Subject: Robot arm for our welding and gluing cells

Hello,

We supply handling and process units to machine builders, who fit them into their own welding, gluing and loading cells. We need a floor-standing six-axis industrial robot arm, about 400 a year. It is a middle-priced product: it must earn its place beside imported arms, but must not feel cheap.

It carries 10 kg at a reach of 1.87 m from the base axis to the wrist centre. The load's centre of gravity lies up to 60 mm ahead of the tool face and 50 mm off its centre, and is handled at up to 3 g. From base to tool, the axes must reach 145, 125, 170, 300, 356 and 600°/s. The arm must turn through at least 300° on its base and bend the tool at least 120° either way. It should return to a taught point within 0.1 mm. Welding customers also mount a wire feeder of up to 6 kg on the arm.

The foot stands on our 320 mm square riser, on four M16 bolts on a 224 mm square; parts above the foot may overhang. Our hoist limits the arm to 200 kg. Tools follow ISO 9409-1-50-4-M6. Our cabinet supplies 200 V servo drives, 24 V and 5 V, through two MIL-DTL-5015 receptacles of shell size 40, inserts 40-10 and 40-9.

The arm must hold its load when power fails and still know its position after a shutdown. ISO 10218-1 applies. If control is lost at full speed and stretch, the three main axes must be stopped mechanically without scrapping the arm. It works indoors at 5 to 40 °C, among dust, weld spatter and the odd splash.

We understand that you have a general machine shop with turning, milling, grinding and gear cutting, and regular suppliers for castings, forgings, sheet metal, mouldings, heat treatment and coating.

Regards,
Purchasing, cell equipment

# The design

## What 10 kg at 1.87 m asks for

The links are 825 mm from shoulder to elbow and 915 mm from elbow to wrist, with the forearm 145 mm above the elbow axis. The shoulder stands 120 mm ahead of the base axis. Reach is 120 + 825 + √(915² + 145²) = 1,871 mm.

The shoulder is the hard case. Stretched out with the load at the tool face, it holds an estimated 690 N m, or 755 with the feeder. The load's offset puts it 68 mm further out and adds 10 × 9.81 × 0.068 = 7 N m, which makes 762. At the wrist, the load lies √(150² + 50²) = 158 mm from axis 5, so 3 g gives 300 N × 0.158 m = 47 N m. The wrist's own 2.5 kg or so, about 40 mm out, adds 2.5 × 30 × 0.04 = 3 N m.

## Choosing the chain

| Question | Chosen | Alternative | Why it loses |
|---|---|---|---|
| Elbow drive | Motor on the elbow | Motor low down, with a parallel link | Saves 4.5 kg × 9.81 × 0.825 m = 36 N m, but adds a rod, a crank and bearings |
| Shoulder weight | Carried by the drive | Spring balancer | The estimated 762 N m is within the reducer's 784, if weighing confirms it |
| Upper arm | One-sided | Forked, with a second bearing | The 22 N m left allows only 5 kg more at mid-arm |
| Base cables | Through the axis | Loop round the drum | 340° round a Ø246 drum takes up 0.73 m of cable |
| Wrist motors | In the forearm, with belts | Behind the elbow, with nested shafts | Two shafts about 0.7 m long, one inside the other, need bearings of their own, and axis 5 would need bevel gears too |

The two wrist motors weigh 1.3 kg each and sit 642 and 738 mm along the forearm from the elbow axis. They cost it 1.3 × 9.81 × 1.38 = 18 N m.

## Six drives against their loads

Axes 1 to 3 use cycloidal reducers, which stand the torque of an emergency stop. Axes 4 to 6 use light strain wave units. The reducers' own bearings carry the links, helped on axis 5 by a ball bearing on the opposite side.

| Axis | Motor, total ratio | Load, N m | Rated / peak, N m | Motor speed / limit, rpm |
|---|---|---|---|---|
| 1 | 1.5 kW, 121 | acceleration only | 412 / 1,030 | 2,930 / 3,000 |
| 2 | 2 kW, 141 | 762 held | 784 / 1,960 | 2,940 / 3,000 |
| 3 | 1 kW, 126 | about 250 held | 320 / 960 | 3,570 / 5,000 |
| 4 | 400 W, 100 | 50 at 3 g | 76 / 130 | 5,000 / 5,000 |
| 5 | 200 W, 80 | 50 at 3 g | 28 / 57 | 4,750 / 5,000 |
| 6 | 200 W, 50 | 15 at 3 g | 16 / 34 | 5,000 / 5,000 |

Stretched out at full speed, axis 1 carries an estimated 380 J, which means 119 kg m². Its peak torque reaches 145°/s in 119 × 2.53 / 1,030 = 0.29 s.

Motor 1 stands 72 mm beside the base axis and drives a 70-tooth wheel from a 26-tooth pinion. That leaves the centre free for a fixed tube of 36 mm bore.

Friction under the screws carries the arm's torque. Twelve M12 at the shoulder hold 12 × 55 kN × 0.2 × 0.045 m = 5,940 N m against 3,920 in an emergency stop. Six at the elbow hold 2,970 against 2,060. A diamond-coated shim, 0.1 mm thick, gives each joint that friction of 0.2. Bare faces, at 0.15, would hold 4,450 and 2,230 N m, with only 14 % and 8 % in hand, where 20 % against slipping is usual. A steel ring under the screws' heads spreads the load on the aluminium.

## Stopping a runaway

Each main axis ends on a part that yields and is then changed.

- **Axis 1:** a soft steel dog on the turret meets a block on the connector box, on rubber at 171.8° and on steel at 173.5°.
- **Axes 2 and 3:** a lug on the upper arm runs in a groove and meets soft aluminium blocks 2° past the working range.

The drive alone must not crush these blocks. At the shoulder its peak would press 1,960 / 0.104 = 18.8 kN on a 14 × 14 mm nose, or 96 MPa, more than the 85 MPa that 1050-H14 is sure to stand, and the weight held there could add 762 / 0.104 / 196 = 37 MPa. At the elbow it would give 74 MPa, but the weight held there could raise that to (960 + 250) / 0.09 / 144 = 93 MPa.

Drives 2 and 3 are therefore set to push toward their stops with at most 700 N m once past the working range. With the weight, the blocks then bear (700 + 762) / 0.104 / 196 = 72 MPa and (700 + 250) / 0.09 / 144 = 73 MPa, and they stay as soft as a runaway needs. The setting goes into the arm's manual, because the drives stand in the buyer's cabinet. Ask the buyer whether they can be set so.

## Getting cables past every joint

Nine cables rise through the base tube, with a slack loop below it. The arm's harness is three 12-core cables and an earth lead. It loops across axes 2 and 3 on the side away from the motors and runs inside the upper arm between them. Five leads pass axis 4 in an acetal sleeve of 25 mm bore.

Clips grip the loom on each side of axes 1 to 4. The tightest twist is at axis 3, 115° over about 0.32 m, or 359° per metre of the 360° that the cable is made for. That length must be measured on the first arm, and the loop made longer if it falls short. Boot, glands and grommets are split, so the loom goes in finished and tested.

## Pieces at 400 a year

This volume pays for foundry patterns but not for die-casting tools. Sand casting asks for about 1.5° of draft, 2 to 3 mm of machining stock and cores that can be supported.

| Pieces | Material | Process and reason |
|---|---|---|
| Base | Cast iron | Sand-cast, milled; its weight never moves |
| Turret | Ductile iron | Sand-cast, milled; takes the blows of the stops |
| Upper arm, elbow housing, forearm tube, fork, wrist, covers, connector box | A356 | Sand-cast, milled; light, with 9, 7 and 6 mm walls in arm, elbow and forearm |
| Centre wheel, pinion | 16MnCr5 | Turned, hobbed, case-hardened |
| Bevel shaft; its cartridge | 42CrMo4; 7075 | Turned; seal tracks hardened or hard anodised |
| Tool flange, cable tube | C45 | Turned, blackened |
| Elbow motor plate, side caps | 6061 | Turned |
| Stop dog; stop block; crush blocks | S355; C45; 1050 | Milled |
| Panel, closing plate, motor plates, brackets; clamp rings | S235; S355 | Laser-cut; brackets bent |
| Arm caps | 3003 | Spun |
| Cable sleeve | Acetal | Turned |
| Gaskets; stop pads | NBR | Die-cut; sliced from strip |
| Battery board | FR4 | Etched and populated |

Bought: motors with brakes and absolute encoders, reducers, mitre gears, belts, pulleys, bearings, seals, friction shims, connectors, cable and fasteners.

## Building and servicing it

1. Fit tube, connector box and stop block to the base.
2. Lower the turret with reducer 1 over the tube and screw it from below.
3. Add reducer 2, motors 2 and 1, then a friction shim and the upper arm.
4. Build the elbow on the bench, lay the other shim on its reducer and screw it to the arm.
5. Add axis 4, forearm, fork, wrist and the wrist motors.
6. Draw in the loom, fill with grease, set zero with pins and gauges, and close the covers.

Motors 1 to 3 come off from outside; prop the arm before taking off 2 or 3, whose brakes hold it. Long covers open on the wrist belts. The axis 4 belt is slower to change, because it passes over five lead plugs.

## Check against the brief

| Target | Verdict |
|---|---|
| 10 kg at 3 g, offset as given | Met at the wrist, where axis 5 needs 50 of 57 N m; missed at full stretch, where axis 1 gives 1,030 / 119 × 1.96 = 17 m/s² sideways, or 1.7 g; axes 2 and 3 not shown |
| 1.87 m reach | Met: 1,871 mm |
| Axis speeds | Met for each axis alone; see below |
| 300° base turn; 120° tool bend | Met: 340°; 135° either way |
| 0.1 mm repeatability | To be tested |
| 6 kg feeder | Not shown: an estimated 762 of 784 N m leaves only 3 %. The links must be weighed, and axis 2 needs a larger reducer if they are heavier; four M8 holes on the elbow |
| 320 mm riser, M16 pattern | Met: foot 280 × 270 mm, four Ø18 holes on a 224 mm square |
| 200 kg | Met by estimate: 165 kg |
| Tool face | Met: four M6 on Ø50, Ø31.5 recess, Ø63 outside, Ø6 dowel hole |
| Receptacles and supply | Supply met: at most 11 A (33 peak) on 46 A pins, brakes 3.5 A on 13 A pins; panel holes to be checked against the supplier's sheet |
| Load held without power | Met: shoulder brake 16 × 141 = 2,256 N m against 762, elbow 8 × 126 = 1,008 against 250, wrist at least 1.3 × 50 = 65 against 17 |
| Position kept | Met for as long as the lithium cell that feeds the encoders lasts; its life has to be worked out from their current |
| Mechanical stops, ISO 10218-1 | To be tested, above all at the elbow, where a runaway brings about 2,000 of the 2,060 N m that reducer 3 stands; a smaller nose if it brings more |
| Dust, spatter, splashes, 5 to 40 °C | Spatter missed at the open cable loops; the rest to be tested |
| 400 a year | The processes suit it; the shop's machining hours have to be worked out |
| Middle price, not cheap in feel | Not costed: quotes are needed before release; feel to be judged on the first arm |

These weak spots stay open:

- Reducer 1 sees an estimated 2,100 N m of tilt. Common units of its torque allow less, so 2,500 N m is a condition of purchase, which a supplier has yet to confirm.
- Motor 6 also makes up for axis 5's motion. With both at full speed in the unfavourable sense, axis 6 reaches about 593°/s. If the buyer needs 600 then too, a 32-tooth pulley on motor 6 gives 633.
- The wheel and pinion have 0.1 mm of backlash. At the tool face, 1.96 m out, that is 0.1 / 52.5 / 45 × 1,960 = 0.08 mm, and the reducer's own play adds to it, so points should be approached from one side. If the buyer can't work that way, both need less play.
- The two open cable loops need a jacket in welding cells.

Two needs are still missed. The model has nothing for either yet, and its release waits for both:

1. **Spatter:** both loops of every arm need a spatter-proof jacket. Its cut and length have to be worked out, so that it follows 200° at the shoulder and 230° at the elbow without chafing, and a test must show that the cables still twist freely.
2. **3 g at full stretch:** it takes 119 × 29.4 / 1.96 = 1,785 N m on axis 1, so a larger reducer and motor, with new seats in base and turret. Ask the buyer whether it is needed there before these are worked out. Axes 2 and 3 have 1,960 − 762 = 1,198 and 960 − 250 = 710 N m left to lift with, which must then be set against the links' inertia.

design.py (build123d, millimetres) builds the pieces and their assembly, and ends with product, the parts list, where each made piece names the folder of its shop programs. Its other words: bodies: what moves as one, the first standing still; joins: how the copies of a body hold; joints: a tree, each at 0 in the pose drawn; couples: gears, screws, belts and cables; cables: drawn only; order: each copy with the way it comes from, and how far; show: about six seconds of the product at work; stands: false if it is held, hung or bolted down; mounted: what a wall, door or bench holds; yearly: how many are made in a year; spec: the ratings, loads, sizes and flows of such a product; drives: what moves each axis; tools: tool points with their payload; unit: two parts of one bought reducer or screw; tolerances: datums, sizes and fits that matter, by piece. Part 1 of 5:

FILE: design.py
"""Six-axis floor robot for 10 kg: cast links, cycloidal reducers on axes 1 to 3, belts and strain wave units on axes 4 to 6."""

import math
from functools import cache
from typing import NamedTuple

from build123d import *


# ---------------------------------------------------------------- axes
SHOULDER_X, SHOULDER_Z = 120, 560  # axis 2, forward of axis 1 and above the floor
ARM_LENGTH = 825  # axis 2 to axis 3
ROLL_Z = 145  # axis 4 above axis 3
WRIST_X = 915  # axis 3 to the wrist centre, along axis 4
FLANGE_X = 90  # wrist centre to the tool face
SWING, LEAN, RISE, ROLL, BEND = 22, 34, 47, -22, 48
RANGE_2, RANGE_3 = (-80, 120), (-155, 75)  # upper arm forward of upright; forearm down from square to it

# Each link has x forward along it, y to the motors' side and z up.
X, Y, Z = Vector(1, 0, 0), Vector(0, 1, 0), Vector(0, 0, 1)
FLOOR = Location()
TURRET = Rot(0, 0, 180 + SWING)
ARM = TURRET * Pos(SHOULDER_X, 0, SHOULDER_Z) * Rot(0, -90 - LEAN, 0)
ELBOW = ARM * Pos(ARM_LENGTH, 0, 0) * Rot(0, 90 + LEAN - RISE, 0)
FOREARM = ELBOW * Pos(0, 0, ROLL_Z) * Rot(ROLL, 0, 0)
WRIST = FOREARM * Pos(WRIST_X, 0, 0) * Rot(0, BEND, 0)

# ---------------------------------------------------------------- shop standards
DRAFT, STOCK, COVER_STOCK = 1.5, 3, 2  # castings: degrees of draft, machining stock
LEAD = 0.8  # lead-in of a bored seat
FIT, PRESS = 0.02, 0.02  # on the diameter: a pilot's play in its H7 seat, and the interference of a bearing's tight ring (m5, N7); its other ring slides (g5, H7)
# A pilot alone centres each output. The dowel beside it enters a radial slot on axes 1 to 3, and a wider hole on axes 4 to 6, whose screws carry over twice the peak torque by friction.
SLOT_PLAY, SLOT_TRAVEL, PIN_PLAY = 0.04, 2, 0.1  # across the slot (E8), along it, and in that hole
DOWEL_POSITION = 0.05  # the zone of each hole where two round dowels share a joint
PITCH = {3: 0.5, 4: 0.7, 5: 0.8, 6: 1, 8: 1.25, 10: 1.5, 12: 1.75}
CLEARANCE = {3: 3.4, 4: 4.5, 5: 5.5, 6: 6.6, 8: 9, 10: 11, 12: 13.5}
HEAD = {3: (5.5, 2.5), 4: (7, 3), 5: (8.5, 4), 6: (10, 5), 8: (13, 6), 10: (16, 8), 12: (18, 10)}  # ISO 4762: head, key
CORD, GROOVE_WIDTH, GROOVE_DEPTH = 2, 3, 1.5  # O-rings, squeezed 25 %
GASKET_SHEET, GASKET = 1, 0.8  # flat gaskets as cut and as squeezed
FLOAT = 0.5  # axial room of a floating bearing's sliding ring
# Each axis has a zero reference on both sides of its joint, which a pin or gauge lines up at the first start and after a change of motor, belt or cell.
ZERO_PIN, WRIST_ZERO_PIN = 6, 4
UP, DOWN = (Align.CENTER, Align.CENTER, Align.MIN), (Align.CENTER, Align.CENTER, Align.MAX)


def seat(point, way, across=None):
    """A place at point whose z looks along way."""
    return Plane(point, x_dir=across or (Y if abs(way.X) > 0.9 else X), z_dir=way).location


def point_in(place, point):
    return (place * Pos(point)).position


def way_in(place, way):
    return point_in(place, way) - place.position


def circle_of(pcd, angles, z=0):
    """Points on a bolt circle about z."""
    return [Vector(pcd / 2, 0, z).rotate(Axis.Z, a) for a in angles]


def evenly(count, first=0):
    return [first + 360 * k / count for k in range(count)]


class Cut(NamedTuple):
    """A machined feature. Its mouths lie at spots, way looks out of the metal, and stock is what may stand above the mouths.
    kind: face (open all round) and flat (between walls), whose size is length, width and corner radius; slot, whose size is length and width;
    seat (bored, with a lead-in), recess, groove (size: its inside), back (faced from behind), drill, ream, tap."""

    kind: str
    name: str
    spots: list
    way: Vector
    size: float
    depth: float = 0
    stock: float = 0
    cored: float = 0  # the hole that is there before
    pitch: float = 0
    along: Vector = None  # the length of a slot, or of a flat that lies askew

    def on(self, place):
        return self._replace(spots=[point_in(place, p) for p in self.spots], way=way_in(place, self.way), along=self.along and way_in(place, self.along))

    @property
    def drilled(self):
        """Diameter and full depth of the drill that goes first."""
        if self.kind == "tap":
            return round(self.size - self.pitch + 0.01, 1), self.depth + 2.5 * self.pitch
        return (round(self.size - 0.2, 1), self.depth + 1) if self.kind == "ream" else (self.size, self.depth)

    def room(self):
        """What it takes away, about z."""
        if self.kind in ("face", "flat"):
            length, width, corner = self.size
            return Solid.extrude(oblong(-length / 2, length / 2, -width / 2, width / 2, corner), Z * self.stock)
        if self.kind == "slot":
            with BuildSketch(mode=Mode.PRIVATE) as mouth:
                SlotOverall(*self.size)
            return Solid.extrude(mouth.face(), Z * -self.depth)
        r, top, floor = self.size / 2, self.stock + 0.01 * (self.kind != "back"), -self.depth
        if self.kind == "groove":
            half = [(r, top), (r + GROOVE_WIDTH, top), (r + GROOVE_WIDTH, -GROOVE_DEPTH), (r, -GROOVE_DEPTH)]
        elif self.kind == "seat":
            half = [(0, top), (r + LEAD, top), (r + LEAD, 0), (r, -LEAD), (r, floor), (0, floor)]
        elif self.kind in ("recess", "back"):
            half = [(0, top), (r, top), (r, floor), (0, floor)]
        else:
            d, deep = self.drilled
            step = [(r, floor), (d / 2, floor)] if self.kind != "drill" else []
            half = [(0, top), (r, top), *step, (d / 2, -deep), (0, -deep - d / 2 * math.tan(math.radians(20)))]
        return Solid.revolve(Face(Wire.make_polygon([(a, 0, b) for a, b in half])), 360, Axis.Z)


class Bolts(NamedTuple):
    """Screws whose threads begin at spots; the heads lie grip further along way."""

    spots: list
    way: Vector
    d: int
    length: int
    grip: float
    standard: str = "ISO4762"

    def on(self, place):
        return self._replace(spots=[point_in(place, p) for p in self.spots], way=way_in(place, self.way))

    @property
    def heads(self):
        return [p + self.way * self.grip for p in self.spots]

    def tapped(self, name, through=0):
        depth = through + 2 * PITCH[self.d] if through else math.ceil(self.length - self.grip + 1.5 * PITCH[self.d])
        return Cut("tap", name, self.spots, self.way, self.d, depth, pitch=PITCH[self.d])

    def cleared(self, name, from_joint=0):
        """from_joint: drilled from the joint face, so much deeper than the grip."""
        if from_joint:
            return Cut("drill", name, self.spots, -self.way, CLEARANCE[self.d], self.grip + from_joint)
        return Cut("drill", name, self.heads, self.way, CLEARANCE[self.d], self.grip + 0.5)

    def sunk(self, name, stock):
        return Cut("recess", name, self.heads, self.way, math.ceil(HEAD[self.d][0] + 1), 0, stock)

    def threads(self):
        """The tapped holes of a bought unit."""
        depth = self.tapped("").depth
        return [{"male": False, "d": self.d, "pitch": PITCH[self.d], "from": p, "to": p - self.way * depth} for p in self.spots]


class Pins(NamedTuple):
    """Dowels whose middles lie at spots in a joint face: pressed into the piece behind it, and a close fit in the one that way looks to."""

    spots: list
    way: Vector
    d: int
    length: int
    hardened: bool = False  # ISO 8734, seated in holes from an undersize dowel reamer; the others are ISO 2338

    def on(self, place):
        return self._replace(spots=[point_in(place, p) for p in self.spots], way=way_in(place, self.way))

    def seated(self, name, through=0):
        return Cut("ream", name, self.spots, self.way, self.d - PRESS / 2 if self.hardened else self.d, through + 1 if through else self.length / 2 + 1)

    def entered(self, name, through=0):
        return self.seated(name, through)._replace(way=-self.way, size=self.d)

    def eased(self, name, through=0):
        return self.entered(name, through)._replace(size=self.d + PIN_PLAY)

    def slotted(self, name, centre=None):
        """A slot for the last dowel. It points at what centres the joint, a pilot on z or another dowel, so that its flanks only clock it."""
        spot, width = self.spots[-1], self.d + SLOT_PLAY
        return Cut("slot", name, [spot], -self.way, (width + SLOT_TRAVEL, width), self.length / 2 + 1, along=(spot - (centre or Z * spot.Z)).normalized())


def machine(cuts):
    """Takes these features out of the part that is being built."""
    for cut in cuts:
        room = cut.room()
        add([room.moved(seat(p, cut.way, cut.along)) for p in cut.spots], mode=Mode.SUBTRACT)


def outline(corners):
    """A flat face from corners (x, y, radius), anticlockwise."""
    face = Face(Wire.make_polygon([(x, y, 0) for x, y, _ in corners]))
    for x, y, radius in corners:
        if radius:
            face = face.fillet_2d(radius, [face.vertices().sort_by_distance((x, y, 0))[0]])
    return face


def corners_of(x0, x1, y0, y1, radius):
    return [(x0, y0, radius), (x1, y0, radius), (x1, y1, radius), (x0, y1, radius)]


def oblong(*sizes):
    return outline(corners_of(*sizes))


def disc(d, x=0, y=0):
    return Face(Wire.make_circle(d / 2, Plane((x, y, 0))))


def side(y):
    """The side view (x, z) at y; its normal looks to the far side."""
    return Plane.XZ.offset(-y)


def drawn(face, plane, amount, edge=0, draft=DRAFT):
    """A cast boss or pocket: face drawn out of plane with draft, its far edge rounded."""
    face, way = plane * face, plane.z_dir * math.copysign(1, amount)
    boss = Solid.extrude_taper(face if face.normal_at().dot(way) > 0 else -face, way * abs(amount), draft)
    return boss.fillet(edge, boss.faces().sort_by(Axis((0, 0, 0), way))[-1].edges()) if edge else boss


def parted(face, plane, ahead, behind, edges=(0, 0)):
    """Drawn both ways from the parting."""
    return [drawn(face, plane, ahead, edges[0]), drawn(face, plane, -behind, edges[1])]


def blend(boss, radius):
    """Adds a boss to the casting that is being built, with a fillet at its root."""
    add(boss)
    fillet(edges(Select.NEW), radius)


def contour(corners):
    """The half section of a turned piece as points (radius, z), from corners (diameter, z) or (diameter, z, chamfer)."""
    points, plain = [], [Vector(c[0] / 2, c[1]) for c in corners]
    for k, corner in enumerate(corners):
        near = (plain[k - 1], plain[(k + 1) % len(plain)])
        points += [plain[k] + (n - plain[k]).normalized() * corner[2] for n in near] if len(corner) > 2 else [plain[k]]
    return [(p.X, p.Y) for p in points]


def turned(corners, cuts=()):
    with BuildPart() as piece:
        with BuildSketch(Plane.XZ):
            add(Face(Wire.make_polygon(contour(corners))))
        revolve(axis=Axis.Z)
        machine(cuts)
    return piece.part


def rod(d, start, end):
    start, end = Vector(start), Vector(end)
    return Solid.make_cylinder(d / 2, (end - start).length, Plane(start, z_dir=end - start))


def block(x0, x1, y0, y1, z0, z1):
    return Solid.make_box(x1 - x0, y1 - y0, z1 - z0, Plane((x0, y0, z0)))


def slope(run):
    return run * math.tan(math.radians(DRAFT))


def polar(radius, angle, aside=0):
    """A point at radius and angle, moved aside the way the angle grows."""
    return Vector(radius, aside).rotate(Axis.Z, angle)


def about_y(radius, angle, y=0):
    """A point at radius and angle in the side view at y."""
    return Vector(radius, y, 0).rotate(Axis.Y, -angle)


OVERTRAVEL = 2  # end stops of axes 2 and 3: degrees past the range
CRUSH_FOOT, CRUSH_HEIGHT, CRUSH_CORNER, CRUSH_SUNK, SWELL = 12, 21, 4, 3, 2  # a crush block's foot, which stands out on each side as far as its nose may swell
POCKET_WIDTH, POCKET_PLAY = 30, 0.2  # its pocket, open toward the reducer


class Stop(NamedTuple):
    """A lug on the upper arm runs in a round groove of the next link. At each end it meets the square nose of a soft aluminium block, whose foot bears on the wall of a milled pocket.
    Side views about the axis: the lug stands at angle in the arm, and at ends in that link when the axis is at its limits."""

    radius: int  # of a nose's middle
    nose: int
    length: int
    spread: int  # degrees from the lug's middle to a nose's as they meet
    angle: int
    ends: tuple
    groove_d: int
    mouth: int  # y of the groove
    floor: int

    @property
    def blocks(self):
        """The angle of each, and the sense in which the lug runs into it."""
        return [(end + sense * (OVERTRAVEL + self.spread), sense) for end, sense in zip(self.ends, (-1, 1))]

    @property
    def tip(self):
        return self.floor - 3

    @property
    def bolts(self):
        return Bolts([X * -(self.length + CRUSH_FOOT) / 2], Z, 4, 25, CRUSH_HEIGHT - 4)

    def plan(self):
        """Corners of a block about the middle of its nose, which points along x."""
        root, half = -self.length / 2, self.nose / 2
        flank = [(-root, half, 0), (root, half, 8), (root - 2 * SWELL, half + SWELL, 0), (root - CRUSH_FOOT, half + SWELL, CRUSH_CORNER)]
        return flank + [(x, -y, r) for x, y, r in flank[::-1]]

    def lug(self):
        """Its ends lie flat on the noses."""
        arcs = []
        for out in (-1, 1):
            end = polar(self.radius + out * (self.nose + 1) / 2, self.spread, -self.length / 2)
            half = end.get_angle(X)
            arcs.append(Edge.make_circle(end.length, start_angle=self.angle - half, end_angle=self.angle + half))
        lug = Face(Wire([arcs[0], Edge.make_line(arcs[0] @ 1, arcs[1] @ 1), arcs[1], Edge.make_line(arcs[1] @ 0, arcs[0] @ 0)]))
        return lug.fillet_2d(1.5, lug.vertices())

    def groove(self):
        """A drafted recess, less the wedge that the lug never reaches."""
        (low, _), (high, _) = self.blocks
        far, deep = 3 * self.radius, self.mouth - self.floor
        wedge = [polar(40, high), polar(far, high), polar(far, low), polar(40, low)]
        return drawn(disc(self.groove_d), side(self.mouth), deep) - drawn(outline([(p.X, p.Y, 0) for p in wedge]), side(self.mouth), deep - 1, draft=-DRAFT)

    def seats(self):
        """Of the blocks, on their pockets' floors."""
        return [seat(about_y(self.radius, angle, self.floor + CRUSH_SUNK), -Y, about_y(1, angle - 90 * sense)) for angle, sense in self.blocks]

    def pockets(self):
        rear, front, cuts = -self.length / 2 - CRUSH_FOOT, CRUSH_CORNER + 2, []
        for (angle, _), place in zip(self.blocks, self.seats()):
            middle = point_in(place, X * (rear + front) / 2) + about_y(self.nose / 2 + SWELL + POCKET_PLAY - POCKET_WIDTH / 2, angle)
            cuts += [Cut("flat", "pocket of a crush block", [middle], -Y, (front - rear, POCKET_WIDTH, CRUSH_CORNER), stock=self.floor + CRUSH_SUNK - self.mouth + 1, along=way_in(place, X))]
            cuts += [self.bolts.on(place).tapped("crush block")]
        return cuts


# ---------------------------------------------------------------- servo motors, each with a holding brake and an absolute encoder
class Servo(NamedTuple):
    """Sizes about z, the flange on z = 0, the shaft up, key and sockets toward x."""

    square: int
    flange: int
    frame: int
    brake: int
    cap_d: int
    cap: int
    pilot: int
    pilot_height: int
    pcd: int
    screw: int
    shaft_d: int
    shaft: int
    shoulder: float
    key: int
    socket: int

    def bolts(self, length):
        return Bolts(circle_of(self.pcd, evenly(4, 45)), -Z, self.screw, length, self.flange)

    def lead(self, kind):
        """Where the power or the encoder cable leaves its angled plug, toward the flange."""
        z = -self.frame - (self.brake / 2 if kind == "power" else self.brake + self.cap / 2)
        aside, run = (9, 10) if self.square < 100 else (16, 22)
        return Vector((self.square + self.socket) / 2, aside if kind == "power" else -aside, z + run), Z


SERVO_1 = Servo(100, 10, 145, 50, 70, 45, 95, 3, 115, 8, 19, 55, 7, 6, 22)
SERVO_2 = Servo(130, 12, 94, 36, 96, 36, 110, 6, 145, 8, 22, 55, 7, 6, 26)
SERVO_3 = Servo(100, 10, 75, 32, 78, 28, 95, 3, 115, 8, 19, 55, 7, 6, 22)
SERVO_WRIST = Servo(60, 6, 52, 30, 54, 20, 50, 3, 70, 4, 14, 30, 3, 5, 12)  # axes 5 and 6
SERVO_4 = SERVO_WRIST._replace(frame=69)
RATING_PLATE = (-143, -87, -25, 25, 2)  # along and across the outer side of motor 1

# ---------------------------------------------------------------- base and axis 1
FOOT_X, FOOT_Y, FOOT_Z = 140, 135, 24
DRUM_D, DRUM_Z, DRUM_WALL = 246, 222, 15
BASE_BACK, DECK_Z, DECK_UNDER = 100, 230, 204
ANCHOR, ANCHOR_D = 112, 18  # four M16 floor bolts
BOX_Y, BOX_BOTTOM, BOX_END, BOX_FLANGE, BOX_WALL = 90, 28, 182, 12, 17
BOX_WINDOW = (-55, 55, 62, 170, 14)  # y and z of the cable window
SHEET, PANEL_THICK = 3, 4
CONNECTOR_Y, CONNECTOR_Z = 42, 88
CONNECTOR_FLANGE, CONNECTOR_SQUARE, CONNECTOR_THREAD, CONNECTOR_BARREL, CONNECTOR_HOLE = 70, 55.6, 63.5, 61, 64  # MIL-DTL-5015 box receptacle MS3102, shell 40
BOTTOM_D, BOTTOM_RECESS = 240, 7  # closing plate
WEEP_Y, WEEP_D, WEEP_CHANNEL = 95, 8, (12, 4)  # a hole in it drains the cable room, and a channel under the foot leads out on the far side
BOX_LEDGE = (34, 42, 48)  # on its near side: bottom, top, length
DRUM_PAD, DRUM_PAD_ANGLE = (108, 118, -13, 13, 2), -83  # on the drum's shoulder, on the near side
STOP_X, STOP_LENGTH, STOP_WIDTH, STOP_RIB, STOP_FOOT, STOP_HEIGHT = 150, 60, 40, 16, 16, 42
STOP_PAD = (20, 22, 4)  # rubber, on each side of the block's rib
TUBE_D, TUBE_BORE, TUBE_TOP, TUBE_PRESS = 40, 36, 400, 0.08  # cable tube
BOOT_D, BOOT_Z, BOOT_THICK = TUBE_D + 1.5, 410, 10  # rubber boot that shuts the turret's bore over it and turns with the cables: its hole, its middle
# The bundle under axis 1, as its cables lie in the tube: the harness's three and its earth lead, power and encoder of motors 1 and 2, the turret's earth lead.
BUNDLE = [Vector(p) for p in ((0, -9), (-8.5, -3.5), (8.5, -3.5), (7, -10), (-7, 6.5), (0, 11), (7, 6.5), (0, 1), (-12, 3))]
BOOT_HOLES = [p * 1.15 for p in BUNDLE]
MOUTH_BORE, MOUTH_FLANGE, MOUTH_SPIGOT = 32, 4, 8  # bell-mouth bush at each of its ends
DRAIN_AT, DRAIN_R, DRAIN_RIB = seat((0, 117, 206), Y), 34, 20  # lets the old grease out under reducer 1, on the far side
ZERO_1 = Vector(80, 78, DRUM_Z)  # on the base, under the turret's hole when the arm points forward
RV1_Z, RV1_CARRIER, RV1_CASE, RV1_PILOT = 226, 160, 200, 164
CARRIER_RING, OUTPUT_RING = 100, 56  # bores of the O-rings that lie inside the bolt circles of reducers 1 to 3
MODULE, WHEEL_TEETH, PINION_TEETH, BACKLASH = 1.5, 70, 26, 0.1
WHEEL_Z, WHEEL_WIDTH, PINION_WIDTH, PINION_LENGTH = 355, 14, 19, 49
MOTOR_1_Y, MOTOR_1_Z = MODULE * (WHEEL_TEETH + PINION_TEETH) / 2, 407
RING_BEARING = (50, 65, 7)  # thin section bearing of the centre gear and of the wrist
TUBE_SEAL, BEARING_1_Z = (TUBE_D, 52, 7), 379

RV1_AT, WHEEL_AT = Pos(0, 0, RV1_Z), Pos(0, 0, WHEEL_Z)
BOX_AT, PANEL_AT = Pos(BASE_BACK, 0, 0), seat((BOX_END, 0, 0), X)
BOTTOM_AT, STOP_AT = seat((0, 0, BOTTOM_RECESS), -Z), Pos(STOP_X, 0, DRUM_Z + 1)
CONNECTOR_AT = [PANEL_AT * Pos(y, CONNECTOR_Z, PANEL_THICK) for y in (-CONNECTOR_Y, CONNECTOR_Y)]
MOTOR_1_AT = seat((0, MOTOR_1_Y, MOTOR_1_Z), -Z, -Y)

BOTTOM_BOLTS = Bolts(circle_of(228, evenly(6)), Z, 5, 12, SHEET, "ISO7380")
BOX_BOLTS = Bolts([Vector(0, y, z) for y in (-66, 66) for z in (54, 188)], X, 8, 25, BOX_FLANGE)
PANEL_BOLTS = Bolts([Vector(y, z, -GASKET) for y in (-83, 83) for z in (48, 125, 202)], Z, 4, 12, PANEL_THICK + GASKET, "ISO7380")
CONNECTOR_BOLTS = Bolts([Vector(x, y) * CONNECTOR_SQUARE / 2 for x in (-1, 1) for y in (-1, 1)], Z, 4, 8, 4)
STOP_BOLTS = Bolts([Vector(x, 0, 0) for x in (-21, 21)], Z, 10, 60, STOP_HEIGHT)  # the dog's finger passes between their heads
CARRIER_BOLTS = Bolts(circle_of(128, evenly(8, 22.5)), -Z, 10, 40, RV1_Z - DECK_UNDER - 2)
WHEEL_BOLTS = Bolts(circle_of(68, evenly(6)), Z, 5, 20, WHEEL_WIDTH)
MOTOR_1_BOLTS = SERVO_1.bolts(25)
BOX_PINS = Pins([Vector(0, y, 164) for y in (-68, 68)], X, 10, 24, hardened=True)  # these and the block's take the blow of the stop
STOP_PINS = Pins([Vector()], Z, 10, 24, hardened=True)
CARRIER_PINS = Pins(circle_of(128, [0]), -Z, 8, 16)

CLIP_FOOT, CLIP_BAND, CLIP_WIDTH, CLIP_TAIL = 2, 2.5, 12, 9  # P-clips
BUNDLE_D, LOOM_D, PAIR_D, ROLL_D, LEAD_D = 28, 20, 15, 12, 3  # what they grip: all cables under axis 1, the arm's harness, a motor's two cables, the five leads through axis 4, an earth lead
CLIP_BOLTS = Bolts([Vector()], Z, 5, 10, CLIP_FOOT)
BUNDLE_BOLTS = Bolts([Z * -SHEET], Z, 5, 12, CLIP_FOOT + SHEET)  # into a lock nut, before the bracket goes in
BRACKET_X, BRACKET_Y, BRACKET_LEG, BRACKET_BEND = (-48, -20), (-12, 38), 126, 3  # holds the cables ahead of their slack loop under axis 1
BRACKET_AT = seat((0, 0, DECK_UNDER - 3), -Z, Y)
BRACKET_CLIP = seat((BRACKET_X[1], 29, BRACKET_LEG - 11), X, -Z)
BRACKET_BOLTS = Bolts([Vector(-38, y, 0) for y in (0, 26)], Z, 6, 16, SHEET)
# A clip bracket holds a P-clip over a hole, the harness along z; its foot also keeps the gland in.
HOLDER_X, HOLDER_Y, HOLDER_LEG = (-44, -LOOM_D / 2 - CLIP_BAND), (-8, 28), 28
HOLDER_CLIP = seat((HOLDER_X[1], CLIP_TAIL - HOLDER_X[1], HOLDER_LEG - 9), X)
HOLDER_BOLTS = Bolts([Vector(HOLDER_X[0] + 6, y, 0) for y in (-1, 21)], Z, 5, 12, SHEET)
EARTH_AT = seat((BOX_FLANGE, 0, 187), X, -Z)  # in the box
LUG_THICK, LOCK_WASHER = 1, 1.2
EARTH_BOLTS = Bolts([Vector()], Z, 5, 10, LUG_THICK + LOCK_WASHER)

BOARD_SIZE, BOARD_THICK, BOARD_Z, STANDOFF = (80, 50), 1.6, 165, 10  # encoder battery board
BOARD_HOLES = [(x, y) for x in (-36, 36) for y in (-21, 21)]
BOARD_PLUG, BOARD_CELL = (0, -17), (-26, 9)
CELL_PEGS, CELL_PEG_D = [(2.75, 6), (49.25, -6)], 2.65  # of the AA holder, from its plus pin
BOARD_AT = seat((BOX_END - STANDOFF, 0, BOARD_Z), -X, -Y)
BOARD_BOLTS = Bolts([Vector(x, y, 0) for x, y in BOARD_HOLES], Z, 3, 6, BOARD_THICK)

# ---------------------------------------------------------------- turret and axis 2
DISC_D, DISC_Z, DISC_TOP, REAR_LUG_X = 250, 288, 323, -131
DOG_THICK, DOG_LUG_Y = 20, 34
DOG_X = STOP_X - DOG_THICK / 2
TURRET_PARTING, CHEEK_NEAR, CHEEK_FAR, CHEEK_FLOOR = -22, -10, -66, -17
CHEEK = [(-102, 312, 0), (100, 312, 0), (100, 352, 25), (233, 523, 109), (233, 698, 108), (6, 698, 14), (6, 560, 120), (-102, 350, 30)]
CHEEK_RECESS = [(-40, 378, 8), (105, 378, 20), (222, 527, 98), (222, 686, 99), (19, 686, 99), (19, 556, 120), (-40, 440, 30)]
CHEEK_CORNER = [(16, 626, 3), (54, 689, 3), (16, 689, 3)]  # the small recess beside it
CHEEK_RIB = (48, 60, 386, 490, 4)  # under motor 2
GEAR_ROOM_D, GEAR_ROOM_Z, GEAR_CASE_Z = 120, 378, 389
MOTOR_2_Y, PAD_2 = -5, 140
WINDOW_AT, WINDOW_D, GLAND_D, GLAND_DEEP = (0, 452), 56, 63, 12  # harness window in the cheek and the gland in it
HARNESS_D, HARNESS_Z = 10, WINDOW_AT[1]  # each of the harness's three cables
TREFOIL = [polar(7, 270), polar(7, 150), polar(7, 30), polar(9.5, 330)]  # those three and an earth lead, in a gland
HARNESS_SIZES, MOTOR_SIZES, MOTOR_3_SIZES = (HARNESS_D, HARNESS_D, HARNESS_D, LEAD_D), (9, 6), (7, 5)  # those four; power and encoder cable of motors 1 and 2, and of motor 3
BUNDLE_SIZES = (*HARNESS_SIZES, *MOTOR_SIZES, *MOTOR_SIZES, LEAD_D)
CLIP_SPOTS = [(19, 497), (72, 431)]  # x and z of the cable clips' screws
FILLER_Y, FILLER_Z = 116, 354  # grease filler under motor 1
SHIELD = [(-40, 326, 38), (40, 326, 38), (40, 392, 0), (-40, 392, 0)]  # the boss round it
DISC_PADS = [(84, 102), (-36, 127)]  # x and face y of the pads on the disc's rim
RIM_Z, SEALING_RING = 305, 1
LUG_2, ZERO_2_R, ZERO_2_ANGLE = 88, 106, 106  # from the arm's length: the lug, so that both pockets lie in solid metal, and the zero pin beside it
# An overrun of axis 2 at full speed and reach shortens the nose by a third, and the block is changed; the drive, set to 700 N m at most past the range, leaves it whole even with the weight.
# The lower pocket keeps clear of the cheek's slanted edge, which bends with each swing of axis 1.
STOP_2 = Stop(104, 14, 34, 20, LUG_2, (90 + LUG_2 - RANGE_2[1], 90 + LUG_2 - RANGE_2[0]), 236, CHEEK_FAR - 1, -48)
AXIS_2_AT = Pos(SHOULDER_X, 0, SHOULDER_Z)


class Cycloid(NamedTuple):
    """A two-stage cycloidal reducer about z: the case's flange seats on z = 0, the output looks up."""

    flange_d: int
    flange: int
    body_d: int
    body: int
    output_d: int
    output: int
    gear_d: int
    gear: int  # end of the input gear
    motor: int  # the motor's flange


RV2 = Cycloid(189, 16, 160, 42, 138, 48, 38, 24, -39)
RV3 = Cycloid(159, 14, 133, 34, 112, 40, 34, 26, -37)
RV_PILOT, PILOT_RING_Z, RV1_RING_Z = 16, -6, DISC_Z - RV1_Z + 3  # and the O-rings round the pilots
RV2_AT = seat((SHOULDER_X, MOTOR_2_Y + RV2.motor, SHOULDER_Z), -Y, -Z)
MOTOR_2_AT = RV2_AT * Pos(0, 0, RV2.motor)
DOG_AT, GLAND_AT = seat((DOG_X, 0, RIM_Z), X), seat((WINDOW_AT[0], CHEEK_FAR, HARNESS_Z), -Y)
TURRET_HOLDER_AT = GLAND_AT * Pos(0, 0, -2) * Rot(0, 0, 90)  # under the gland
VENT_2_AT = seat((224, RV2_AT.position.Y + RV_PILOT + 1, SHOULDER_Z + 65), X)  # lets the old grease out of reducer 2
TURRET_EARTH_AT = seat((-46, 8, MOTOR_1_Z + 4.5), Z, -X)  # behind motor 1

TURRET_BOLTS = Bolts(circle_of(180, evenly(16, 11.25), DISC_Z - RV1_Z), -Z, 8, 60, 45)
RV2_BOLTS = Bolts(circle_of(176, [a for first in (-24, -10, 10, 24) for a in evenly(4, first)]), -Z, 8, 40, 25)  # drilled to order, clear of the motor's pad
MOTOR_2_BOLTS = SERVO_2.bolts(25)
DOG_BOLTS = Bolts([Vector()], Z, 10, 30, 10)
DOG_PINS = Pins([Vector(x, 0, 0) for x in (-20, 20)], Z, 12, 40, hardened=True)
TURRET_PINS = Pins(circle_of(180, [0], DISC_Z - RV1_Z), Z, 8, 16)
RIM_HOLES = [Vector(x, y, RIM_Z) for x, y in DISC_PADS]  # blind, for a bracket
FILLER_AT = seat((0, FILLER_Y, FILLER_Z), Y)
GREASE_LEVEL, VENT_1_D = WHEEL_Z + WHEEL_WIDTH / 2, 8  # halfway up the teeth, under a cushion of air
VENT_1_AT = seat((-51, MOTOR_1_Y, GREASE_LEVEL + VENT_1_D / 2), -X)  # into the pinion's pocket: grease runs out there once it stands at its level
TURRET_CLIPS = [seat((x, MOTOR_2_Y, z), Y, across) for (x, z), across in zip(CLIP_SPOTS, (X, -Z))]

# ---------------------------------------------------------------- upper arm and axis 3
ARM_NEAR, ARM_PARTING, ARM_FAR, ARM_WALL = -70, -90, -150, 9
SHOULDER_R, WAIST_R, ELBOW_R, ARM_ROUND = 98, 61, 79, 44
ARM_HOLES, ARM_HOLE_D = (305, 570), 58
ARM_WEB, CAP_ROOM, CAP_ROOM_D, CHANNEL = 14, 32, 116, 50  # behind each reducer; the channel passes a harness plug beside two cables
EAR = [(70, -58, 0), (120, -36, 8), (120, 36, 8), (70, 58, 0)]  # carries the stop's lug, behind the cheek
ARM_BOSS_Y = ARM_FAR + ARM_WALL + 4  # seats of the harness's clips and of the earth lug, behind the core holes
ARM_CLIPS = [seat((x + 10, ARM_BOSS_Y, 9), Y, Z) for x in ARM_HOLES]
ARM_EARTH_AT = seat((ARM_HOLES[0] - 10, ARM_BOSS_Y, 9), Y, -X)
MOTOR_3_Y, PLATE_3_D, PLATE_3_THICK, PLATE_3_BOSS = -5, 198, 10, 164
RV3_AT = seat((0, MOTOR_3_Y + RV3.motor, 0), -Y, Z)
MOTOR_3_AT = RV3_AT * Pos(0, 0, RV3.motor)
VENT_3_AT = seat((-59, 0, 0), -Z)  # in the motor plate: lets the old grease out of reducer 3
OUTPUT_AT = [seat((0, RV2_AT.position.Y - RV2.output, 0), -Y), seat((ARM_LENGTH, RV3_AT.position.Y - RV3.output, 0), -Y)]  # in the upper arm
CAP_AT = [place * Pos(0, 0, ARM_WEB + CAP_ROOM) for place in OUTPUT_AT]
CAP_D, CAP_HEIGHT, CAP_SHEET, CAP_HOLE = 140, 30, 2, 34

# Friction under the screws, at 55 kN each and 0.2: the shoulder's twelve hold 5940 N m and the elbow's six 2970,
# against emergency stop torques of 3920 and 2060 N m. A steel ring spreads their heads' load on the aluminium.
# The diamond-coated shim that gives this friction lies round the O-ring, which is still squeezed 20 %, and presses the arm no harder than that ring.
OUTPUT_PCD, CLAMP_RING = 90, (68, 112)
FRICTION_SHIM = (64, 110, 0.1)  # bore, outside, thickness
OUTPUT_BOLTS = [Bolts(circle_of(OUTPUT_PCD, evenly(count, 15)), Z, 12, 35, ARM_WEB + SHEET) for count in (12, 6)]
OUTPUT_PINS = [Pins(circle_of(120, [0]), Z, 8, 16), Pins(circle_of(OUTPUT_PCD, [45]), Z, 8, 16)]
CAP_BOLTS = Bolts(circle_of(130, evenly(6, 30)), Z, 5, 10, CAP_SHEET, "ISO7380")
RV3_BOLTS = Bolts(circle_of(147, evenly(16)), Z, 6, 25, RV3.flange)
PLATE_3_BOLTS = Bolts(circle_of(182, evenly(8, 22.5), PLATE_3_THICK), -Z, 8, 25, PLATE_3_THICK)
MOTOR_3_BOLTS = SERVO_3.bolts(20)  # in blind holes: grease lies behind them

# ---------------------------------------------------------------- elbow housing and axis 4
RING_D, RING_NEAR, RING_FAR, RING_FLANGE = 222, 12, -66, -44
RING_TAB = -47  # angle of the small tab inside the ring's rim
LUG_3, ZERO_3_R = 205, 89  # from the arm's length, beside the zero pin on its centre line
# An overrun of axis 3 brings 125 J: the nose is 7 mm shorter at 15 to 22 kN, 2000 N m against reducer 3's 2060; the lug bears 45 and 90 MPa. The drive, set to 700 N m at most past the range, presses it with 73 MPa together with the weight.
STOP_3 = Stop(90, 12, 30, 22, LUG_3, (90 + LUG_3 + RANGE_3[0], 90 + LUG_3 + RANGE_3[1]), 204, RING_FAR + 2, RING_FLANGE)
ZERO_3 = about_y(ZERO_3_R, 270, MOTOR_3_Y - PLATE_3_THICK)  # with the forearm square to the upper arm
ELBOW_WALL, ELBOW_FRONT, ELBOW_BULKHEAD = 7, 243, 208
ELBOW_ROWS = [(-120, 66, 56, 240, 30), (-50, 66, 52, 248, 33), (10, 66, 50, 253, 38), (60, 69, 48, 256, 45), (110, 78, 47, 257, 58), (160, 89, 48, 256, 76), (205, 96, 52, 252, 89), (ELBOW_FRONT + STOCK, 92, 58, 242, 86)]  # x, half width, bottom, top, corner radius
HATCH_AT = seat((20, 0, 177), (Z - X).normalized())
HATCH, HATCH_RIM = (170, 108, 30), 10
BACK_COVER, BACK_COVER_HEIGHT = (200, 130, 42), 28
BACK_COVER_ROOM = (-85, 85, -53, 53, 30)  # the mouth of its hollow
SIDE_CAP_D, SIDE_HOLE_D = 68, 44
SIDE_CAP_AT = [seat((108, 86, 138), Y), seat((176, -96, 146), -Y)]  # the far one opens on belt 4, to fit it and try its tension
ELBOW_GLAND_AT, ELBOW_GLAND_D = seat((72, -78, 131), -Y), 40  # where the harness comes in
ELBOW_HOLDER_AT = ELBOW_GLAND_AT * Pos(0, 0, -2) * Rot(0, 0, -90)  # over the gland
POST_AT, POST_LENGTH, POST_STUD, POST_WALL = seat((122, -65, 148), Y, Z), 50, 8, 14  # carries the clip ahead of axis 4's sleeve; a key reaches it through the near side cap
SLEEVE_CLIP_AT = POST_AT * Pos(0, 0, POST_LENGTH)
SOCKET_AT, SOCKET_FOOT, SOCKET_PITCH = Pos(36, -10, 114), 3, 12  # the block that it plugs into, under the hatch
SOCKET_Y, HARNESS_PLUG = (-8, 14), (10, 18, 26)  # its front and back; a 12 pin plug's thickness, length and width
LEAD_PLUG, LEAD_PLUG_PITCH = (8, 13), 14  # the length that a motor lead's plug stands out, and its width; motor 3's power lead has the 12 pin one
BUSH_AT, BUSH_D, BUSH_HOLES = Pos(0, 24, 111), 32, (X * -7, X * 7)  # the hole passes that plug; power and encoder lead of motor 3 in its split bush
LUGS_X, LUGS_Y, LUGS_Z = (226, 168), 36, 280  # pads for a wire feeder or valves
TOP_RIB = (114, 128, 235, 266, 3)  # x and z of the low rib behind them
ELBOW_EARTH_AT = seat((0, -25, 112), Z)  # under the hatch
SIDE_SCREWS = [(74, 76, 192), (-6, 71, 128)]
SW4_X, SW4_FLANGE_D, SW4_FLANGE, SW4_BODY, SW4_OUTPUT_D, SW4_OUTPUT, SW4_INPUT = 226, 147, 11, 115, 97, 25, -39.5
SW4_INPUT_D, SW4_BORE, ROLL_PULLEY_PILOT = 54, 36, 4  # the roll pulley is centred by an H7 recess over the input's flange
SW4_AT = seat((SW4_X, 0, ROLL_Z), X, Z)
BELT_PITCH, BELT_WIDTH, PULLEY_TEETH, ROLL_PULLEY_TEETH = 3, 9, 30, 60  # HTD 3M
BELT_TEETH = {4: 82, 5: 212, 6: 148}
MOTOR_PLATE, MOTOR_PLATE_THICK, SLOT = (-35, 35, -46, 46, 9), 5, 12  # 6 mm of slack, where belt 4 needs 4.3 to ride over a flange
PULLEY_HUB, PULLEY_FLANGE, PULLEY_FACE = 8, 1.2, 10.3
MOTOR_HUB = PULLEY_HUB + MOTOR_PLATE_THICK  # a motor's pulley reaches through the plate
BELT_Z = SERVO_WRIST.shoulder + MOTOR_HUB + PULLEY_FLANGE + PULLEY_FACE / 2  # from the motor's flange


def belt_span(teeth, first, second):
    """The distance between two pulleys under a belt of so many teeth."""
    r1, r2, span = first * BELT_PITCH / math.tau, second * BELT_PITCH / math.tau, teeth * BELT_PITCH / 4
    for _ in range(20):
        lean = math.asin((r1 - r2) / span)
        span = (teeth * BELT_PITCH - math.pi * (r1 + r2) - 2 * lean * (r1 - r2)) / (2 * math.cos(lean))
    return span


MOTOR_4_X = 157  # its plate slides past the end of the cable sleeve
MOTOR_4_AT = seat((MOTOR_4_X, 0, ROLL_Z + belt_span(BELT_TEETH[4], PULLEY_TEETH, ROLL_PULLEY_TEETH)), X, -Z)
ROLL_PULLEY_LENGTH = SW4_X + SW4_INPUT - MOTOR_4_X - SERVO_4.shoulder - MOTOR_HUB

SW4_BOLTS = Bolts(circle_of(132, evenly(12, 15)), Z, 5, 20, SW4_FLANGE)
ROLL_PULLEY_BOLTS = Bolts(circle_of(45, evenly(6), SW4_INPUT), -Z, 4, 20, ROLL_PULLEY_LENGTH)
SERVO_BOLTS = SERVO_WRIST.bolts(10)
MOTOR_PLATE_SPOTS = [(x, y) for x in (-2, 22) for y in (-38, 38)]
MOTOR_4_BOLTS = Bolts([Vector(x, y, MOTOR_PLATE_THICK) for x, y in MOTOR_PLATE_SPOTS], -Z, 4, 12, MOTOR_PLATE_THICK)
MOTOR_56_BOLTS = Bolts([Vector(x, y, 0) for x, y in MOTOR_PLATE_SPOTS], Z, 4, 12, MOTOR_PLATE_THICK)
BACK_COVER_BOLTS = Bolts([Vector(x, y, 0) for x in (-48, 48) for y in (-59.5, 59.5)] + [Vector(x, 0, 0) for x in (-92, 92)], Z, 4, 16, 8)
SIDE_CAP_BOLTS = Bolts(circle_of(57, evenly(8)), Z, 4, 12, 4)
SOCKET_BOLTS = Bolts([Y * y for y in (-8, 8)], Z, 4, 10, SOCKET_FOOT)
SIDE_BOLTS = Bolts([Vector(p) for p in SIDE_SCREWS], Y, 6, 8, 0, "ISO7380")  # blanks in the holes for a dress pack
FRONT_BOLTS = Bolts([Vector(ELBOW_FRONT, 35, 71)], X, 6, 8, 0, "ISO7380")  # another, under the collar

# ---------------------------------------------------------------- forearm, wrist, axes 5 and 6
COLLAR_X, COLLAR_D, COLLAR_END, TUBE_WEB, TUBE_WALL = ELBOW_FRONT + 1.5, 144, 300, 12, 6
SEAM_X, SEAM_HIGH, TIP_R, FORK_Y, COVER_Y, COVER_EDGE, COVER_SLOPE = 558, 61, 57, 56, 89, 8, 28  # a cover's cast ceiling stands 4 mm over its motor's shaft
TUBE_ROWS = [(COLLAR_END, 77, 76, 34, 34, 30), (335, 82, 80, 37, 37, 30), (378, 83, 77, 41, 36, 25), (424, 83, 69, 50, 33, 15), (470, 84, 64, 57, 32, 10), (518, 87, 62, 62, 33, 7), (SEAM_X + STOCK, COVER_Y, SEAM_HIGH, FORK_Y + COVER_EDGE, SEAM_HIGH - COVER_SLOPE, 6)]  # x, half width, half height, half flats on top and side, corner radius
TUBE_MOUTH_D, TUBE_MOUTH, SLEEVE_HEAD_D, SLEEVE_RIM_D, SLEEVE_RIM, SLEEVE_END = 100, 24, 56, 59, 3, 166
FORK_WEB, EAR_Y, EAR_Z, GAP_X, GAP_Y, FORK_BORE, FORK_MOUTH_D = 14, 74, 30, 800, 45, 68, 66
FORK_BOSS = (32, GAP_X - 20)  # diameter and x of the low boss on its underside
FORK_SIDE, COLLAR_PAD_Y = 14, 79
MOTOR_WINDOW = (-50, 37, 32.5)  # rear, front, half height: a motor passes with its plugs on
WRIST_Y, WRIST_D, NOSE_X, NOSE_D, NOSE_PILOT = 42, 80, 58, 86, 56
SW5_FLANGE_D, SW5_FLANGE, SW5_OUTPUT_D, SW5_OUTPUT = 90, 6, 60, 18
SW5_PILOT_D, SW5_PILOT = 30, 6  # centres the wrist in a bore through its web, which is cut in line with the support bearing's seat
SW6_FLANGE, SW6_OUTPUT_D, SW6_OUTPUT = 16, 58, 20
STUB_SHOULDER, STUB_END = 3, 22  # seat of each driven pulley, from the fork's face
BEVEL_TEETH, BEVEL_BACK, BEVEL_BORE = 20, 25, 10  # mitre gears
SMALL_BEARING, SHAFT_SEAL = (15, 24, 5), (15, 22, 5)  # 6802, and the lip seal between the two
WRIST_SEAL = (RING_BEARING[0], 60, 7)  # lip seal behind the support bearing
WRIST_SEAL_Y = WRIST_Y - RING_BEARING[2] - FLOAT - WRIST_SEAL[2]
TOOL_D, TOOL_PCD, TOOL_RECESS = 63, 50, 31.5  # ISO 9409-1-50-4-M6

TUBE_AT = seat((SW4_X + SW4_OUTPUT, 0, 0), X, Z)
SIDE_AT = [seat((WRIST_X, FORK_Y, 0), Y), seat((WRIST_X, -FORK_Y, 0), -Y)]  # the fork's near and far face, at axis 5
CARTRIDGE_AT, SW5_AT = SIDE_AT
MOTOR_5_AT = SW5_AT * Pos(-belt_span(BELT_TEETH[5], PULLEY_TEETH, PULLEY_TEETH), 0, -MOTOR_PLATE_THICK) * Rot(0, 0, 180)
MOTOR_6_AT = CARTRIDGE_AT * Pos(-belt_span(BELT_TEETH[6], PULLEY_TEETH, PULLEY_TEETH), 0, -MOTOR_PLATE_THICK) * Rot(0, 0, 180)
SW6_AT, BEVEL_5_AT, BEVEL_6_AT = seat((NOSE_X, 0, 0), X), seat((0, 0, 0), Y), seat((0, 0, 0), X) * Rot(0, 0, 180 / BEVEL_TEETH)  # in the wrist
SW5_OUTPUT_AT = seat((0, SW5_OUTPUT - FORK_Y, 0), Y)
TOOL_AT, TOOL_THICK = SW6_AT * Pos(0, 0, SW6_OUTPUT), FLANGE_X - NOSE_X - SW6_OUTPUT
FORK_HOLDER_AT = seat(X * SEAM_X, -X, Z) * Pos(0, -sum(HOLDER_Y) / 2)  # on the fork's joint face, inside the tube's mouth
FORK_EARTH_AT, LEAD_CLIP_AT = seat((786, -FORK_Y, 27), -Y, -X), seat((734, -FORK_Y, 40), -Y, Z)  # the earth lug and its lead's clip under the far cover
# The mitre gears' room is filled to two thirds between the prongs, and flushed out on top of the nose. Warmed by 40 K it stands at 0.2 bar, which its two lip seals hold.
WRIST_PORTS = [seat((2 - WRIST_D / 2, 0, 0), -X), seat((33, 0, 36.5), Z)]
ZERO_5_R, ZERO_5_BEND = 51.5, 45  # through the far prong, under its cover, into the nose
COVER_INSET, COVER_RIM, COVER_WALL = 5.5, 11, 4
END_WALL = (-333, -324)  # shuts each cover's belt room ahead of the fork's screws; x from axis 5


def fork_high(x):
    """Half the height of fork and covers, x from axis 5."""
    return TIP_R + (SEAM_HIGH - TIP_R) * x / (SEAM_X - WRIST_X)


TUBE_BOLTS = Bolts(circle_of(72, evenly(12, 15)), Z, 5, 20, TUBE_WEB)
FORK_BOLTS = Bolts([Vector(SEAM_X, y, z) for y in (-65, 65) for z in (-18, 18)], X, 8, 30, FORK_WEB)
CHEEK_BOLTS = Bolts(circle_of(79, evenly(8, 22.5)), Z, 4, 16, SW5_FLANGE)
SW5_OUTPUT_BOLTS = Bolts(circle_of(46, evenly(8, 22.5)), Z, 4, 16, 8)
NOSE_BOLTS = Bolts(circle_of(75, evenly(8, 22.5)), Z, 4, 20, 12)
TOOL_BOLTS = Bolts(circle_of(44, evenly(4, 22.5)), Z, 5, 14, 6)
COVER_BOLTS = Bolts([Vector(x, s * (fork_high(x) - COVER_INSET), 0) for x in range(-344, 5, 87) for s in (-1, 1)] + [Vector(TIP_R - COVER_INSET, 0, 0)], Z, 4, 16, 7)
COVER_END_BOLTS = Bolts([Vector(SEAM_X + FORK_WEB / 2 - WRIST_X, 0, EAR_Y - FORK_Y)], Z, 4, 16, 7)
COLLAR_BOLTS = Bolts([Vector(318, 86, 18)], Y, 6, 8, 0, "ISO7380")  # blank in a hole for a dress pack
FORK_PINS = Pins([Vector(SEAM_X, s * 42, s * 44) for s in (-1, 1)], X, 6, 16)
TUBE_PINS = Pins(circle_of(84, [0]), -Z, 6, 12)  # pressed into the bare tube, with an anvil through its mouth, so that reducer 4's bearing takes no press force
SW5_OUTPUT_PINS = Pins(circle_of(46, [0]), Z, 4, 10)
TOOL_PINS = Pins(circle_of(44, [80]), Z, 4, 10)

# ================================================================ castings: the skin as cast, the room that cores leave, the machining
@cache
def base_skin():
    with BuildSketch() as plan:
        Circle(DRUM_D / 2)
        with Locations((BASE_BACK, 0)):
            Rectangle(BASE_BACK, 2 * BOX_Y + 10)
        with Locations((BASE_BACK + 8, 0)):
            Rectangle(DRUM_D, DRUM_D, align=(Align.MIN, Align.CENTER), mode=Mode.SUBTRACT)
        fillet(plan.vertices().group_by(Axis.X)[-1], 14)
        fillet([v for v in plan.vertices() if abs(abs(v.Y) - BOX_Y - 5) < 0.01 and v.X < BASE_BACK - 15], 20)
    with BuildPart() as base:
        add(drawn(oblong(-FOOT_X, FOOT_X, -FOOT_Y, FOOT_Y, 18), Plane.XY.offset(-STOCK), FOOT_Z + STOCK, 3))
        add(drawn(plan.face(), Plane.XY.offset(FOOT_Z - 4), DRUM_Z - FOOT_Z + 4, 7, 1.2))
        fillet(base.faces().filter_by(Plane.XY).group_by(Axis.Z)[1][0].inner_wires()[0].edges(), 5)
        add(drawn(oblong(*DRUM_PAD).rotate(Axis.Z, DRUM_PAD_ANGLE), Plane.XY.offset(DRUM_Z - 8), 9.5, 1))
        add(drawn(disc(RV1_CASE - 6), Plane.XY.offset(DRUM_Z - 2), DECK_Z - DRUM_Z + 2 + STOCK))
    return base.part


@cache
def base_room():
    with BuildSketch() as plan:
        Circle(DRUM_D / 2 - DRUM_WALL)
        with Locations((BASE_BACK - 20, 0)):
            Rectangle(DRUM_D, DRUM_D, align=(Align.MIN, Align.CENTER), mode=Mode.SUBTRACT)
        fillet(plan.vertices().group_by(Axis.X)[-1], 16)
    with BuildPart() as room:
        add(drawn(plan.face(), Plane.XY.offset(-STOCK), DECK_UNDER + STOCK, 8, 1.2))
        add(Solid.extrude(Plane.YZ.offset(60) * oblong(*BOX_WINDOW), X * 55))
        add(drawn(oblong(BRACKET_X[0] - 1, BRACKET_X[1] - 3, BRACKET_Y[0] - 2, BRACKET_Y[1] + 2, 4), Plane(BRACKET_AT).offset(-4), 6), mode=Mode.SUBTRACT)  # pad of the cable bracket
        add(drawn(oblong(-DRAIN_RIB / 2, DRAIN_RIB / 2, DRAIN_R - 9, DRUM_D / 2, 9), Plane.XY.offset(DECK_UNDER + 1), -9, 4), mode=Mode.SUBTRACT)  # rib round the grease drain
    return room.part


ANCHORS = [Vector(x, y, FOOT_Z - 2) for x in (-ANCHOR, ANCHOR) for y in (-ANCHOR, ANCHOR)]
BASE_CUTS = [
    Cut("face", "floor face", [Vector()], -Z, (2 * FOOT_X + 20, 2 * FOOT_Y + 20, 20), stock=STOCK),
    Cut("recess", "closing plate", [Vector()], -Z, BOTTOM_D + 1, BOTTOM_RECESS, cored=150),
    BOTTOM_BOLTS.on(BOTTOM_AT).tapped("closing plate"),
    Cut("flat", "drain channel", [Vector(0, (BOTTOM_D / 2 + FOOT_Y) / 2, WEEP_CHANNEL[1])], -Z, (WEEP_CHANNEL[0], 36, 5), stock=WEEP_CHANNEL[1]),
    Cut("flat", "pad of the cable bracket", [point_in(BRACKET_AT, (sum(BRACKET_X) / 2, sum(BRACKET_Y) / 2, 0))], -Z, (62, 40, 10), stock=2.5),
    BRACKET_BOLTS.on(BRACKET_AT).tapped("cable bracket"),
    Cut("face", "deck", [Z * DECK_Z], Z, (RV1_CASE + 10, RV1_CASE + 10, 40), stock=STOCK),
    Cut("seat", "reducer 1", [Z * DECK_Z], Z, RV1_CARRIER + 0.1, DECK_Z - RV1_Z),  # with room for its dowel to enter
    Cut("seat", "cable tube", [Z * RV1_Z], Z, TUBE_D, RV1_Z - DECK_UNDER + 1),
    CARRIER_BOLTS.on(RV1_AT).cleared("reducer 1", 3),
    CARRIER_BOLTS.on(RV1_AT).sunk("under the deck", 3),
    CARRIER_PINS.slotted("dowel of reducer 1").on(RV1_AT),
    Cut("ream", "zero of axis 1", [ZERO_1], Z, ZERO_PIN, 10),
    Cut("drill", "grease drain", [Vector(0, DRAIN_R, RV1_Z)], Z, 8, RV1_Z - DRAIN_AT.position.Z),
    Cut("recess", "grease drain", [DRAIN_AT.position], Y, 16, 0, 3),
    Cut("tap", "grease drain", [DRAIN_AT.position], Y, 10, 10, pitch=1),
    Cut("drill", "grease drain", [DRAIN_AT.position], Y, 8, DRAIN_AT.position.Y - DRAIN_R),
    Cut("recess", "floor bolts", ANCHORS, Z, 32, 0, 7),
    Cut("drill", "floor bolts", [Vector(p.X, p.Y) for p in ANCHORS], -Z, ANCHOR_D, FOOT_Z + 1),
    Cut("flat", "connector box", [Vector(BASE_BACK, 0, 136)], X, (2 * BOX_Y + 30, 220, 10), stock=10),
    BOX_BOLTS.on(BOX_AT).tapped("connector box", 24),
    BOX_PINS.on(BOX_AT).seated("dowels of the box"),
]


def make_base():
    with BuildPart() as base:
        add(base_skin())
        add(base_room(), mode=Mode.SUBTRACT)
        machine(BASE_CUTS)
    return base.part


BOX_DEEP = BOX_END - BASE_BACK


@cache
def box_skin():
    parting = Plane.YZ.offset(-STOCK)
    with BuildPart() as box:
        add(drawn(oblong(-BOX_Y - 1, BOX_Y + 1, BOX_BOTTOM - 1, DRUM_Z + 1, 12), parting, BOX_DEEP + 2 * STOCK, draft=1))
        add(drawn(oblong(-STOP_WIDTH / 2 - 2, STOP_WIDTH / 2 + 2, DRUM_Z - 8, DRUM_Z + 6, 3), parting, BOX_DEEP + 2 * STOCK, draft=1))  # pad of the stop
        add(drawn(oblong(-BOX_Y - 4, 4 - BOX_Y, *BOX_LEDGE[:2], 2), parting, BOX_LEDGE[2], draft=1))
        add(drawn(oblong(BOX_WALL - BOX_Y - 4, BOX_Y + 4 - BOX_WALL, BOX_BOTTOM + BOX_WALL - 4, DRUM_Z - 18, 8), Plane.YZ.offset(BOX_DEEP + STOCK), BOX_FLANGE + 2 - BOX_DEEP - STOCK, 3), mode=Mode.SUBTRACT)
        y0, y1, z0, z1, corner = BOX_WINDOW
        add(drawn(oblong(y0, y1, z0, z1, corner), Plane.YZ.offset(BOX_FLANGE + 4), -BOX_FLANGE - 10), mode=Mode.SUBTRACT)
    return box.part


BOX_MIDDLE = (BOX_BOTTOM + DRUM_Z) / 2
BOX_CUTS = [
    Cut("face", "joint face", [Z * BOX_MIDDLE], -X, (2 * BOX_Y + 40, 240, 40), stock=STOCK),
    Cut("face", "panel face", [Vector(BOX_DEEP - GASKET, 0, BOX_MIDDLE)], X, (2 * BOX_Y + 40, 240, 40), stock=STOCK + GASKET),
    BOX_BOLTS.sunk("box screws", 5),
    BOX_BOLTS.cleared("box screws", 3),
    BOX_PINS.eased("dowels", BOX_FLANGE + 2),
    Cut("recess", "earth terminal", [EARTH_AT.position], X, 22, 0, 5),
    EARTH_BOLTS.on(seat(Z * EARTH_AT.position.Z, -X)).tapped("earth terminal", BOX_FLANGE),
    PANEL_BOLTS.on(BOX_AT.inverse() * PANEL_AT).tapped("panel"),
    Cut("face", "stop pad", [Vector(BOX_DEEP / 2, 0, DRUM_Z + 1)], Z, (BOX_DEEP + 80, 80, 40), stock=5),
    STOP_BOLTS.on(BOX_AT.inverse() * STOP_AT).tapped("stop", 22),
    STOP_PINS.on(BOX_AT.inverse() * STOP_AT).seated("dowel of the stop"),
]


def make_connector_box():
    with BuildPart() as box:
        add(box_skin())
        machine(BOX_CUTS)
    return box.part


def wedge(z0, z1):
    """What lies between two levels, with draft from the turret's parting."""
    reach = 170
    corners = [(-reach, z0 + slope(reach)), (0, z0), (reach, z0 + slope(reach)), (reach, z1 - slope(reach)), (0, z1), (-reach, z1 - slope(reach))]
    return Solid.extrude(Face(Wire.make_polygon([(-reach, TURRET_PARTING + y, z) for y, z in corners])), X * 2 * reach)
